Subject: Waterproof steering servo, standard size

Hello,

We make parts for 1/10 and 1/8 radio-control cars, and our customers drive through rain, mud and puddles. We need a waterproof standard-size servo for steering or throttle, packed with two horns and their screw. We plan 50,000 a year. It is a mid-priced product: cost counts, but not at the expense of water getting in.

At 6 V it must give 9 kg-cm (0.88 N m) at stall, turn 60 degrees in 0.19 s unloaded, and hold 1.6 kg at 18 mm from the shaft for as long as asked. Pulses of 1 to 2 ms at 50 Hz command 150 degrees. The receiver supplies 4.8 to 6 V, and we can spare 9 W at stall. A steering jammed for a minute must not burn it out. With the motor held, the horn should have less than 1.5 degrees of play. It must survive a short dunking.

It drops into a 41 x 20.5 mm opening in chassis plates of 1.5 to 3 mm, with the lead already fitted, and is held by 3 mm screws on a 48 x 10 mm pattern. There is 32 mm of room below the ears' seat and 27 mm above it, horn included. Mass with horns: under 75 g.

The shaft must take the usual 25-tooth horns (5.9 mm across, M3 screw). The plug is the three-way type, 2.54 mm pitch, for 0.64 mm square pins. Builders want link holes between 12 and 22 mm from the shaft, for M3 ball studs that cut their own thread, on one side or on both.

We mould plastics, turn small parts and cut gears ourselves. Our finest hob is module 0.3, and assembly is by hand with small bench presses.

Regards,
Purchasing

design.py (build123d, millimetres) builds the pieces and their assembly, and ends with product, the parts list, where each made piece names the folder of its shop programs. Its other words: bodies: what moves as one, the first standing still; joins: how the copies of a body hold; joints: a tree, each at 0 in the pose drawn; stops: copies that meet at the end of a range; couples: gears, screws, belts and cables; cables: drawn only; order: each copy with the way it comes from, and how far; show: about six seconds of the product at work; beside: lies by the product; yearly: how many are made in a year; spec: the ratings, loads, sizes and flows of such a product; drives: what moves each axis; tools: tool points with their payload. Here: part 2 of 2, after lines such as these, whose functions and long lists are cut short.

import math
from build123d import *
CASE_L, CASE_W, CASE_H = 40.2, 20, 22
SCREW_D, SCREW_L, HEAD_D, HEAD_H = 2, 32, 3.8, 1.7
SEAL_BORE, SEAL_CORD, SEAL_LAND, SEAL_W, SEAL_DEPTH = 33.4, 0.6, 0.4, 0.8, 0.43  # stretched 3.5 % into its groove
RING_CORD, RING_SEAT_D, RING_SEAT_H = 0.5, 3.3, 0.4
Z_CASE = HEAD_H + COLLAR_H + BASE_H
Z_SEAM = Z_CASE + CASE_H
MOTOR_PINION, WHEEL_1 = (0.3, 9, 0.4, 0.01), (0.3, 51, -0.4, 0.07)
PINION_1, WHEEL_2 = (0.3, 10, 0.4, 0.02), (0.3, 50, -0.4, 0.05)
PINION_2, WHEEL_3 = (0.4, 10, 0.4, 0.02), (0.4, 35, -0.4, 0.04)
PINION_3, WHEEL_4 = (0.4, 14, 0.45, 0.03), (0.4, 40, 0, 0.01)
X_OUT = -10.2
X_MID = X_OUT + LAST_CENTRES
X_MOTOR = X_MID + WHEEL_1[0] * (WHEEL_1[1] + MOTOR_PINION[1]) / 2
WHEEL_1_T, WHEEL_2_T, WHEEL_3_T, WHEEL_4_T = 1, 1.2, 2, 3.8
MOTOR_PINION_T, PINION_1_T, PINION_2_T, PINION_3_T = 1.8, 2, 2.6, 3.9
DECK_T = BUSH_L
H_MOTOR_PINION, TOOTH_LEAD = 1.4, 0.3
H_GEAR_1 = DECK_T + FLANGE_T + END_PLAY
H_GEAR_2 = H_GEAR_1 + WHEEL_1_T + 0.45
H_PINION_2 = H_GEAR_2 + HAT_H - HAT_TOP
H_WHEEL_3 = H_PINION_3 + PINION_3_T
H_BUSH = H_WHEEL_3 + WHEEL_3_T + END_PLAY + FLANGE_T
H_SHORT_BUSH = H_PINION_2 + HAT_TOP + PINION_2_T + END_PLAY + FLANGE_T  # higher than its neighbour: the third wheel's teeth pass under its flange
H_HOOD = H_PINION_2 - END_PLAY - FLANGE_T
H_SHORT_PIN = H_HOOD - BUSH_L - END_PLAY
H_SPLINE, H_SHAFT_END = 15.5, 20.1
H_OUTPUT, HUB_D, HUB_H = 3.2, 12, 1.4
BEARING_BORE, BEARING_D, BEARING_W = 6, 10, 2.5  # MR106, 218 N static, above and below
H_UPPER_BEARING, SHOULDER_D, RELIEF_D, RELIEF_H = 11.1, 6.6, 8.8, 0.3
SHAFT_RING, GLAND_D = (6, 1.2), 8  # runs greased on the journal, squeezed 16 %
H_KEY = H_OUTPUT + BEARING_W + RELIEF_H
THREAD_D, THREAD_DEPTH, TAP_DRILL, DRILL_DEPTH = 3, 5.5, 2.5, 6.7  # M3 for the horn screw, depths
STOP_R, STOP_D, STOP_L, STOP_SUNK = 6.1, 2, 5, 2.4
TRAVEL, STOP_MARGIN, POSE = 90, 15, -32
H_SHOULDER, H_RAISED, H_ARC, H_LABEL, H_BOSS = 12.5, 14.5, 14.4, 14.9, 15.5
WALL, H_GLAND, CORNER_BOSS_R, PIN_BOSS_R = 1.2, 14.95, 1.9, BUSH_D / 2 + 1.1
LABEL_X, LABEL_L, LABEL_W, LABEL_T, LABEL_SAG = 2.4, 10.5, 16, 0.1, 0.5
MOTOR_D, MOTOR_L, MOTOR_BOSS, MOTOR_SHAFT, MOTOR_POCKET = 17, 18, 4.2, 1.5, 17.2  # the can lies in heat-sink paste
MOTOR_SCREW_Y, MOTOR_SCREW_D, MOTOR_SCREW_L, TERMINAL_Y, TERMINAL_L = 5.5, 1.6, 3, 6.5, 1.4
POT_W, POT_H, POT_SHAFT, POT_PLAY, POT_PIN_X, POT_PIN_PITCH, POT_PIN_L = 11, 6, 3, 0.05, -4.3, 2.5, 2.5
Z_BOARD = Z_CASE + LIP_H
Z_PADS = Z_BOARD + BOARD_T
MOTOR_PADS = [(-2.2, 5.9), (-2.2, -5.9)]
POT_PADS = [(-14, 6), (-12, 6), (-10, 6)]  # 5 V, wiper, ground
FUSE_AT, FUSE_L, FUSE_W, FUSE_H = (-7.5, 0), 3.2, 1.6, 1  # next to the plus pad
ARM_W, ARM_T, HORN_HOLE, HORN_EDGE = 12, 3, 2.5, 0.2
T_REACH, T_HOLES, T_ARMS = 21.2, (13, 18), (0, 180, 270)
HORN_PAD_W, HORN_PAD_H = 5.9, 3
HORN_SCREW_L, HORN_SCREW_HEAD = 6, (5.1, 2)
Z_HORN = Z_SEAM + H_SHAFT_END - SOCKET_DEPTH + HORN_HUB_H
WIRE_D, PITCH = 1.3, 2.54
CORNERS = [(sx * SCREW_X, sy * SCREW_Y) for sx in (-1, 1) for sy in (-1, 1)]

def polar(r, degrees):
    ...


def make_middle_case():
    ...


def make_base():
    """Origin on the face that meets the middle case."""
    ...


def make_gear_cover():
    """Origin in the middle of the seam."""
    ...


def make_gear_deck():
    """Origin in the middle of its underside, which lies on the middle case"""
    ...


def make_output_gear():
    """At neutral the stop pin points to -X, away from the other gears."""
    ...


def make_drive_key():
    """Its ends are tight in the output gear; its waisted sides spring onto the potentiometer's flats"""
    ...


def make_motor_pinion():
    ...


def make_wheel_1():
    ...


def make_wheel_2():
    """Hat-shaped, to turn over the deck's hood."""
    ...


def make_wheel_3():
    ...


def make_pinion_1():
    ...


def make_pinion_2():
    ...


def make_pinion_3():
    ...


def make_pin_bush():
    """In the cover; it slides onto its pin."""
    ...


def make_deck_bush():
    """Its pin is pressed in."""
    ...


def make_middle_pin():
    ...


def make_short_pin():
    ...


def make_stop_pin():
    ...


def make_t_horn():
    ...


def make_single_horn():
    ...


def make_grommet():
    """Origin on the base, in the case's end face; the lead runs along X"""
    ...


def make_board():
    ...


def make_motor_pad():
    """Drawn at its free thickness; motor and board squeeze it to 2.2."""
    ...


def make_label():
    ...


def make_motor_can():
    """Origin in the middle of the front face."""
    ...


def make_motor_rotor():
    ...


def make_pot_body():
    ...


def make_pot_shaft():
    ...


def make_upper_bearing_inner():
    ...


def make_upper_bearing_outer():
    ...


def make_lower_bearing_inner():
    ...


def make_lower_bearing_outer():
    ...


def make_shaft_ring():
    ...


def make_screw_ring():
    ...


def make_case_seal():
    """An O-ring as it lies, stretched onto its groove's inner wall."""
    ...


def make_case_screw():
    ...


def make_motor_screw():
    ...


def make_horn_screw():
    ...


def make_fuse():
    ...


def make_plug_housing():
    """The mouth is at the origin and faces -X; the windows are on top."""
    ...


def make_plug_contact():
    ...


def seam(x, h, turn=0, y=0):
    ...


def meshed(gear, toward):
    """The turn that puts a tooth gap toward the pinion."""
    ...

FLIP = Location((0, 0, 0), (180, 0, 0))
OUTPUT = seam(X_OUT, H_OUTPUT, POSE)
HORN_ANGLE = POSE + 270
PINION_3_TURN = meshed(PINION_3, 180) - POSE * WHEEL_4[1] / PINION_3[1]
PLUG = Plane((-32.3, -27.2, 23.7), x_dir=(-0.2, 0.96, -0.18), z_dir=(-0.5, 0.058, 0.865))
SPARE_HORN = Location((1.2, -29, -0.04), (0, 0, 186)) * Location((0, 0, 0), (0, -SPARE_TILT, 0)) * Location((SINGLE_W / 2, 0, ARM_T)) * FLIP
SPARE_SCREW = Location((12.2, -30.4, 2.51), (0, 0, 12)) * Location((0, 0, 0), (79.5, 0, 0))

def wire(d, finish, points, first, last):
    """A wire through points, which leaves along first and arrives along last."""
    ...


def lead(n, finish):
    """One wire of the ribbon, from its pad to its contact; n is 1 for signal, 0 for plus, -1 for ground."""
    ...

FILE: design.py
def motor_wire(side, finish):
    """Its loop lets the board come out of the case for soldering."""
    x, y = MOTOR_PADS[side < 0]
    z = Z_SEAM - MOTOR_L - TERMINAL_L + 0.3
    loop = [(x + dx, side * TERMINAL_Y, z + dz) for dx, dz in ((4.5, 0), (1.8, 3), (1.2, 7), (-1.8, 9.6), (-4.8, 7), (-3.4, 3))]
    return wire(0.9, finish, [(X_MOTOR - 0.15, side * TERMINAL_Y, z), *loop, (x, y, Z_PADS)], (-1, 0, 0), (0.6, 0, -1))


def pot_wire(n, finish):
    """Folded across the case, for the same reason."""
    x, y = POT_PADS[n]
    pin_y, pin_z = (n - 1) * POT_PIN_PITCH, Z_SEAM - POT_H - POT_PIN_L
    fold = [(x, pin_y - 2.5, pin_z - 3), (x, -7, Z_PADS + 6), (x, -4.4, Z_PADS + 3.4), (x, y - 3, Z_PADS + 3.2)]
    return wire(0.8, finish, [(X_OUT + POT_PIN_X, pin_y, pin_z), *fold, (x, y, Z_PADS)], (0.4 * n, -0.2, -1), (0, 0.2, -1))


if __name__ == "__main__":
    bush, deck_bush, case_seal, contact = make_pin_bush(), make_deck_bush(), make_case_seal(), make_plug_contact()
    case_screw, screw_ring, motor_screw = make_case_screw(), make_screw_ring(), make_motor_screw()
    assembly = Compound(children=[
        Location((0, 0, Z_CASE)) * make_middle_case(),  # Middle case-1
        Location((0, 0, Z_CASE)) * make_base(),  # Base-1
        seam(0, 0) * make_gear_deck(),  # Gear deck-1
        seam(0, 0) * make_gear_cover(),  # Gear cover-1
        seam(LABEL_X, H_LABEL) * make_label(),  # Label-1
        Location((0, 0, Z_CASE - SEAL_DEPTH / 2)) * case_seal,  # Case seal-1
        seam(0, SEAL_DEPTH / 2) * case_seal,  # Case seal-2
        *[Location((x, y, HEAD_H)) * FLIP * case_screw for x, y in CORNERS],  # Case screw
        *[Location((x, y, HEAD_H + RING_SEAT_H / 2)) * screw_ring for x, y in CORNERS],  # Screw O-ring
        seam(X_MOTOR, 0) * make_motor_can(),  # Motor can-1
        seam(X_MOTOR, 0) * make_motor_rotor(),  # Motor rotor-1
        *[seam(X_MOTOR, DECK_T, y=side * MOTOR_SCREW_Y) * motor_screw for side in (-1, 1)],  # Motor screw
        seam(X_MOTOR, H_MOTOR_PINION + MOTOR_PINION_T, 180) * FLIP * make_motor_pinion(),  # Motor pinion-1
        seam(X_MID, H_GEAR_1, meshed(WHEEL_1, 0)) * make_wheel_1(),  # First wheel-1
        seam(X_MID, H_GEAR_1) * make_pinion_1(),  # First pinion-1
        seam(X_MOTOR, H_GEAR_2, meshed(WHEEL_2, 180)) * make_wheel_2(),  # Second wheel-1
        seam(X_MOTOR, H_PINION_2, 180) * make_pinion_2(),  # Second pinion-1
        seam(X_MID, H_WHEEL_3 + WHEEL_3_T, meshed(WHEEL_3, 0)) * FLIP * make_wheel_3(),  # Third wheel-1
        seam(X_MID, H_WHEEL_3 + WHEEL_3_T, PINION_3_TURN) * FLIP * make_pinion_3(),  # Third pinion-1
        OUTPUT * make_output_gear(),  # Output gear-1
        OUTPUT * Location((-STOP_R, 0, HUB_H + WHEEL_4_T - STOP_SUNK)) * make_stop_pin(),  # Stop pin-1
        seam(X_OUT, H_KEY, POSE) * make_drive_key(),  # Drive key-1
        seam(X_MID, 0) * make_middle_pin(),  # Middle pin-1
        seam(X_MOTOR, H_SHORT_PIN) * make_short_pin(),  # Short pin-1
        seam(X_MID, DECK_T) * FLIP * deck_bush,  # Deck bush-1
        seam(X_MOTOR, H_HOOD) * FLIP * deck_bush,  # Deck bush-2
        seam(X_MID, H_BUSH) * bush,  # Pin bush-1
        seam(X_MOTOR, H_SHORT_BUSH) * bush,  # Pin bush-2
        OUTPUT * make_lower_bearing_inner(),  # Lower bearing inner-1
        OUTPUT * make_lower_bearing_outer(),  # Lower bearing outer-1
        seam(X_OUT, H_UPPER_BEARING) * make_upper_bearing_inner(),  # Upper bearing inner-1
        seam(X_OUT, H_UPPER_BEARING) * make_upper_bearing_outer(),  # Upper bearing outer-1
        seam(X_OUT, H_GLAND - SHAFT_RING[1] / 2) * make_shaft_ring(),  # Shaft O-ring-1
        seam(X_OUT, 0) * make_pot_body(),  # Potentiometer body-1
        seam(X_OUT, 0, POSE) * make_pot_shaft(),  # Potentiometer shaft-1
        Location((0, 0, Z_BOARD)) * make_board(),  # Board-1
        Location((*FUSE_AT, Z_PADS)) * make_fuse(),  # Fuse-1
        Location((X_MOTOR, 0, Z_PADS)) * make_motor_pad(),  # Motor pad-1
        Location((-CASE_L / 2, 0, Z_CASE)) * make_grommet(),  # Grommet-1
        PLUG.location * make_plug_housing(),  # Plug housing-1
        *[PLUG.location * Location((0, n * PITCH, 0)) * contact for n in (-1, 0, 1)],  # Plug contact
        Location((X_OUT, 0, Z_HORN), (0, 0, HORN_ANGLE)) * make_t_horn(),  # T horn-1
        SPARE_HORN * make_single_horn(),  # Single horn-1
        SPARE_SCREW * make_horn_screw(),  # Horn screw-1
    ])


def made(folder, material, finish):
    return {"folder": folder, "material": material, "finish": finish}


def axle(name, body, x):
    return {"name": name, "type": "hinge", "on": "case", "moves": body, "at": [x, 0, Z_SEAM], "axis": [0, 0, 1]}


def mesh(follows, drive, small, large, between):
    return {"follows": follows, "drive": drive, "ratio": -large[1] / small[1], "between": between}


def put(*copies, way=(0, 0, 1), travel=30):
    return {"put": list(copies), "from": list(way), "travel": travel}


def copies(name, count):
    return [f"{name}-{n + 1}" for n in range(count)]


BELOW = (0, 0, -1)
MOTOR = "brushed DC motor 17 x 18, 6 V 1.5 A, 5.2 mN m stall, 15000 rpm"
POT = "servo potentiometer 5 kOhm linear, 11 mm, 220 degrees"
SOCKET = "servo socket plug 3-way 2.54 mm 3 A"
BEARING = f"ball bearing MR106 {BEARING_BORE}x{BEARING_D}x{BEARING_W}, shielded"
LOW, HIGH = -TRAVEL - POSE, TRAVEL - POSE
TOOL = [X_OUT + polar(T_HOLES[1], HORN_ANGLE)[0], polar(T_HOLES[1], HORN_ANGLE)[1], Z_HORN + ARM_T + HORN_PAD_H]

product = {
    "name": "Waterproof standard servo, 9 kg-cm",
    "yearly": 50000,
    "pieces": {
        "Middle case": made("middle_case", "aluminium 6063-T6", "aluminium"),
        "Base": made("base", "PA6-GF30", "black plastic"),
        "Gear deck": made("gear_deck", "PA6-GF30", "black plastic"),
        "Gear cover": made("gear_cover", "PA6-GF30", "black plastic"),
        "T horn": made("t_horn", "PA6-GF30", "black plastic"),
        "Single horn": made("single_horn", "PA6-GF30", "black plastic"),
        "Label": made("label", "PET", "#f5e52a plastic"),
        "Output gear": {**made("output_gear", "brass C360", "brass"),
                        "threads": [{"male": False, "d": THREAD_D, "pitch": 0.5, "from": [0, 0, H_SHAFT_END - H_OUTPUT], "to": [0, 0, H_SHAFT_END - H_OUTPUT - THREAD_DEPTH]}]},
        "Motor pinion": made("motor_pinion", "brass C360", "brass"),
        "First wheel": made("wheel_1", "aluminium 7075-T6", "aluminium"),
        "Second wheel": made("wheel_2", "brass C360", "brass"),
        "Third wheel": made("wheel_3", "brass C360", "brass"),
        "First pinion": made("pinion_1", "alloy steel 42CrMo4", "nickel"),
        "Second pinion": made("pinion_2", "alloy steel 42CrMo4", "nickel"),
        "Third pinion": made("pinion_3", "alloy steel 42CrMo4", "nickel"),
        "Pin bush": made("pin_bush", "brass C360", "brass"),
        "Deck bush": made("deck_bush", "brass C360", "brass"),
        "Drive key": made("drive_key", "acetal (POM)", "white plastic"),
        "Middle pin": made("middle_pin", "stainless steel 420", "stainless steel"),
        "Short pin": made("short_pin", "stainless steel 420", "stainless steel"),
        "Grommet": made("grommet", "rubber NBR", "black rubber"),
        "Motor pad": made("motor_pad", "foam", "dark grey foam"),  # closed-cell EVA
        "Board": made("board", "FR4", "green"),  # its controller is bought programmed
        "Stop pin": {"bought": f"ISO2338 {STOP_D}x{STOP_L}"},
        "Case screw": {"bought": f"TAPPING {SCREW_D}x{SCREW_L}", "finish": "blackened steel"},
        "Motor screw": {"bought": f"ISO7045 M{MOTOR_SCREW_D}x{MOTOR_SCREW_L}"},
        "Horn screw": {"bought": "cross-recess screw M3 x 6, small pan head", "material": "steel", "finish": "blackened steel", "grams": 0.55,
                       "threads": [{"male": True, "d": THREAD_D, "pitch": 0.5, "from": [0, 0, 0], "to": [0, 0, -HORN_SCREW_L]}]},
        "Screw O-ring": {"bought": f"ORING {SCREW_D}x{RING_CORD}", "material": "rubber NBR", "finish": "black rubber"},
        "Shaft O-ring": {"bought": f"ORING {SHAFT_RING[0]}x{SHAFT_RING[1]}", "material": "rubber NBR", "finish": "black rubber"},
        "Case seal": {"bought": f"O-ring seal NBR 50 Shore A, {SEAL_BORE} bore, {SEAL_CORD} cord", "material": "rubber NBR", "finish": "black rubber", "grams": 0.04},
        "Motor can": {"bought": MOTOR, "material": "steel", "finish": "zinc steel", "grams": 17.7,
                      "threads": [{"male": False, "d": MOTOR_SCREW_D, "pitch": 0.35, "from": [0, y, 0], "to": [0, y, -2.5]} for y in (-MOTOR_SCREW_Y, MOTOR_SCREW_Y)]},
        "Motor rotor": {"bought": MOTOR, "material": "steel", "finish": "steel", "grams": 0.3},  # the shaft alone; the armature's mass counts with the can
        "Potentiometer body": {"bought": POT, "material": "PBT-GF30", "finish": "dark grey plastic", "grams": 1},
        "Potentiometer shaft": {"bought": POT, "material": "brass", "finish": "brass", "grams": 0.6},
        "Upper bearing inner": {"bought": BEARING, "material": "bearing steel 100Cr6", "finish": "steel", "grams": 0.2},
        "Upper bearing outer": {"bought": BEARING, "material": "bearing steel 100Cr6", "finish": "steel", "grams": 0.4},
        "Lower bearing inner": {"bought": BEARING, "material": "bearing steel 100Cr6", "finish": "steel", "grams": 0.2},
        "Lower bearing outer": {"bought": BEARING, "material": "bearing steel 100Cr6", "finish": "steel", "grams": 0.4},
        "Plug housing": {"bought": SOCKET, "material": "PBT-GF30", "finish": "black plastic", "grams": 0.2},
        "Plug contact": {"bought": SOCKET, "material": "phosphor bronze", "finish": "chrome", "grams": 0.07},
        "Fuse": {"bought": "slow-blow chip fuse 2.5 A, 1206", "material": "FR4", "finish": "white plastic", "grams": 0.01},
    },
    "bodies": {
        "case": ["Middle case-1"],
        "output": ["Output gear-1", "Stop pin-1", "T horn-1", "Drive key-1", "Potentiometer shaft-1", "Lower bearing outer-1", "Upper bearing inner-1"],
        "gear 3": ["Third wheel-1", "Third pinion-1"],
        "gear 2": ["Second wheel-1", "Second pinion-1"],
        "gear 1": ["First wheel-1", "First pinion-1"],
        "rotor": ["Motor rotor-1", "Motor pinion-1"],
    },
    "joins": [
        ["Motor pinion-1", "Motor rotor-1", "press"],
        ["First pinion-1", "First wheel-1", "press"],
        ["Second pinion-1", "Second wheel-1", "press"],
        ["Third pinion-1", "Third wheel-1", "press"],
        ["Stop pin-1", "Output gear-1", "press"],
        ["T horn-1", "Output gear-1", "press"],  # pushed by hand onto the spline, which carries the torque; in use the horn screw holds it down
        ["Lower bearing outer-1", "Output gear-1", "press"],
        ["Upper bearing outer-1", "Gear cover-1", "press"],
        ["Drive key-1", "Output gear-1", "press"],
        ["Potentiometer shaft-1", "Drive key-1", "press"],
        *[[bush, "Gear cover-1", "press"] for bush in copies("Pin bush", 2)],
        *[[bush, "Gear deck-1", "press"] for bush in copies("Deck bush", 2)],
        ["Middle pin-1", "Deck bush-1", "press"],
        ["Short pin-1", "Deck bush-2", "press"],
        ["Gear deck-1", "Gear cover-1", "press"],
        *[[screw, "Motor can-1", "glue"] for screw in copies("Motor screw", 2)],  # thread locker
        ["Potentiometer body-1", "Gear deck-1", "snap"],
        ["Label-1", "Gear cover-1", "glue"],  # self-adhesive
        ["Fuse-1", "Board-1", "glue"],  # soldered
    ],
    "joints": [
        {**axle("output", "output", X_OUT), "range": [LOW, HIGH]},  # from stop to stop; pulses of 1 to 2 ms use the middle 150 degrees
        axle("gear 3", "gear 3", X_MID),
        axle("gear 2", "gear 2", X_MOTOR),
        axle("gear 1", "gear 1", X_MID),
        axle("rotor", "rotor", X_MOTOR),
    ],
    "stops": [{"joint": "output", "at": end, "between": ["Stop pin-1", "Gear cover-1"]} for end in (LOW, HIGH)],
    "couples": [
        mesh("gear 3", "output", PINION_3, WHEEL_4, ["Third pinion-1", "Output gear-1"]),
        mesh("gear 2", "gear 3", PINION_2, WHEEL_3, ["Second pinion-1", "Third wheel-1"]),
        mesh("gear 1", "gear 2", PINION_1, WHEEL_2, ["First pinion-1", "Second wheel-1"]),
        mesh("rotor", "gear 1", MOTOR_PINION, WHEEL_1, ["Motor pinion-1", "First wheel-1"]),
    ],
    # 5.2 mN m x 283 x 60 % = 0.88 N m at stall, a third of it for good; 15000 rpm / 283 = 0.19 s for 60 degrees
    "drives": [{"joint": "output", "by": ["Motor can-1", "Motor rotor-1"], "rated": 0.29, "peak": 0.88, "speed": 315, "brake": False}],
    "tools": [{"on": "T horn-1", "at": TOOL, "payload_kg": 1.6}],
    # Supply rail: 4.8 to 6 V, 1.5 A at stall and 2.9 A for an instant at a reversal, from the receiver by the red and black wires of the lead to J1, and from its plus pad through the fuse F1 (2.5 A, slow).
    # Logic rail: 5 V (following the supply below that), 7 mA, from the regulator U1, for the controller U2 and the potentiometer.
    # Command: 1 to 2 ms pulses at 50 Hz by the white wire to U2; without pulses the bridge is off. There is no brake or stop button.
    # Motor: the bridge Q1 to Q4 (4 A), each gate on its own pin of U2, by two wires from M1; it drives, brakes or coasts.
    # Potentiometer: U2's analogue input, by three wires from RV1.
    # U2 keeps the output STOP_MARGIN short of the stops whatever the pulse, and after 3 s of stall cuts the drive to a third (1 W in the motor).
    "cables": [
        lead(1, "white plastic"), lead(0, "#e0302c plastic"), lead(-1, "black plastic"),
        motor_wire(1, "#e0302c plastic"), motor_wire(-1, "black plastic"),
        pot_wire(0, "#e0302c plastic"), pot_wire(1, "white plastic"), pot_wire(2, "black plastic"),
    ],
    "order": [
        {"group": "gear 1", "steps": [put("First wheel-1"), put("First pinion-1")]},
        {"group": "gear 2", "steps": [put("Second wheel-1"), put("Second pinion-1")]},
        {"group": "gear 3", "steps": [put("Third wheel-1"), put("Third pinion-1", way=BELOW)]},
        {"group": "output", "steps": [
            put("Output gear-1"), put("Stop pin-1"), put("Drive key-1", way=BELOW), put("Lower bearing inner-1", "Lower bearing outer-1", way=BELOW)]},
        {"group": "motor", "steps": [put("Motor can-1", "Motor rotor-1"), put("Motor pinion-1")]},
        {"group": "deck", "steps": [
            put("Gear deck-1"), put(*copies("Deck bush", 2)), put("Short pin-1"), put("@gear 1", way=(0, 1, 0)), put("Middle pin-1"), put("@motor", way=BELOW),
            put(*copies("Motor screw", 2)), put("Potentiometer body-1", "Potentiometer shaft-1", way=BELOW)]},
        {"group": "cover", "steps": [  # the shaft ring goes in greased, and the bearing shuts its gland
            put("Gear cover-1"), put(*copies("Pin bush", 2), way=BELOW), put("Shaft O-ring-1", way=BELOW),
            put("Upper bearing inner-1", "Upper bearing outer-1", way=BELOW), put("Case seal-2", way=BELOW), put("Label-1")]},
        {"group": "base", "steps": [put("Base-1"), put("Case seal-1"), put(*copies("Screw O-ring", 4), way=BELOW)]},
        {"group": "board", "steps": [put("Board-1"), put("Fuse-1")]},
        put("Middle case-1"),
        put("@deck"), put("@gear 2"), put("@output"), put("@gear 3"), put("@cover"),
        # The lead is threaded through the grommet and all eight wires are soldered first; pad, grommet and board go in together
        put("Motor pad-1", way=BELOW), put("Grommet-1", way=BELOW), put("@board", way=BELOW),
        put("@base", way=BELOW), put(*copies("Case screw", 4), way=BELOW, travel=40),
        put("Plug housing-1", *copies("Plug contact", 3), way=(0, -1, 0)),  # the contacts are crimped on and clicked in from behind
        put("T horn-1"),
        put("Single horn-1"), put("Horn screw-1"),  # packed loose with the servo
    ],
    "show": [{"move": {"output": to}, "seconds": seconds} for to, seconds in
             ((-POSE, 0.6), (HIGH - STOP_MARGIN, 1), (LOW + STOP_MARGIN, 1.8), (-POSE, 1), (25 - POSE, 0.5), (-25 - POSE, 0.7), (0, 0.4))],
    "beside": ["Single horn-1", "Horn screw-1"],
    "spec": {
        "grams": 64,
        "volts": 6,
        "watts": 9,
        "loads": [{"joint": "output", "newton_metres": 0.88}],
        "mates": [["Output gear-1", "M3"]],
    },
}
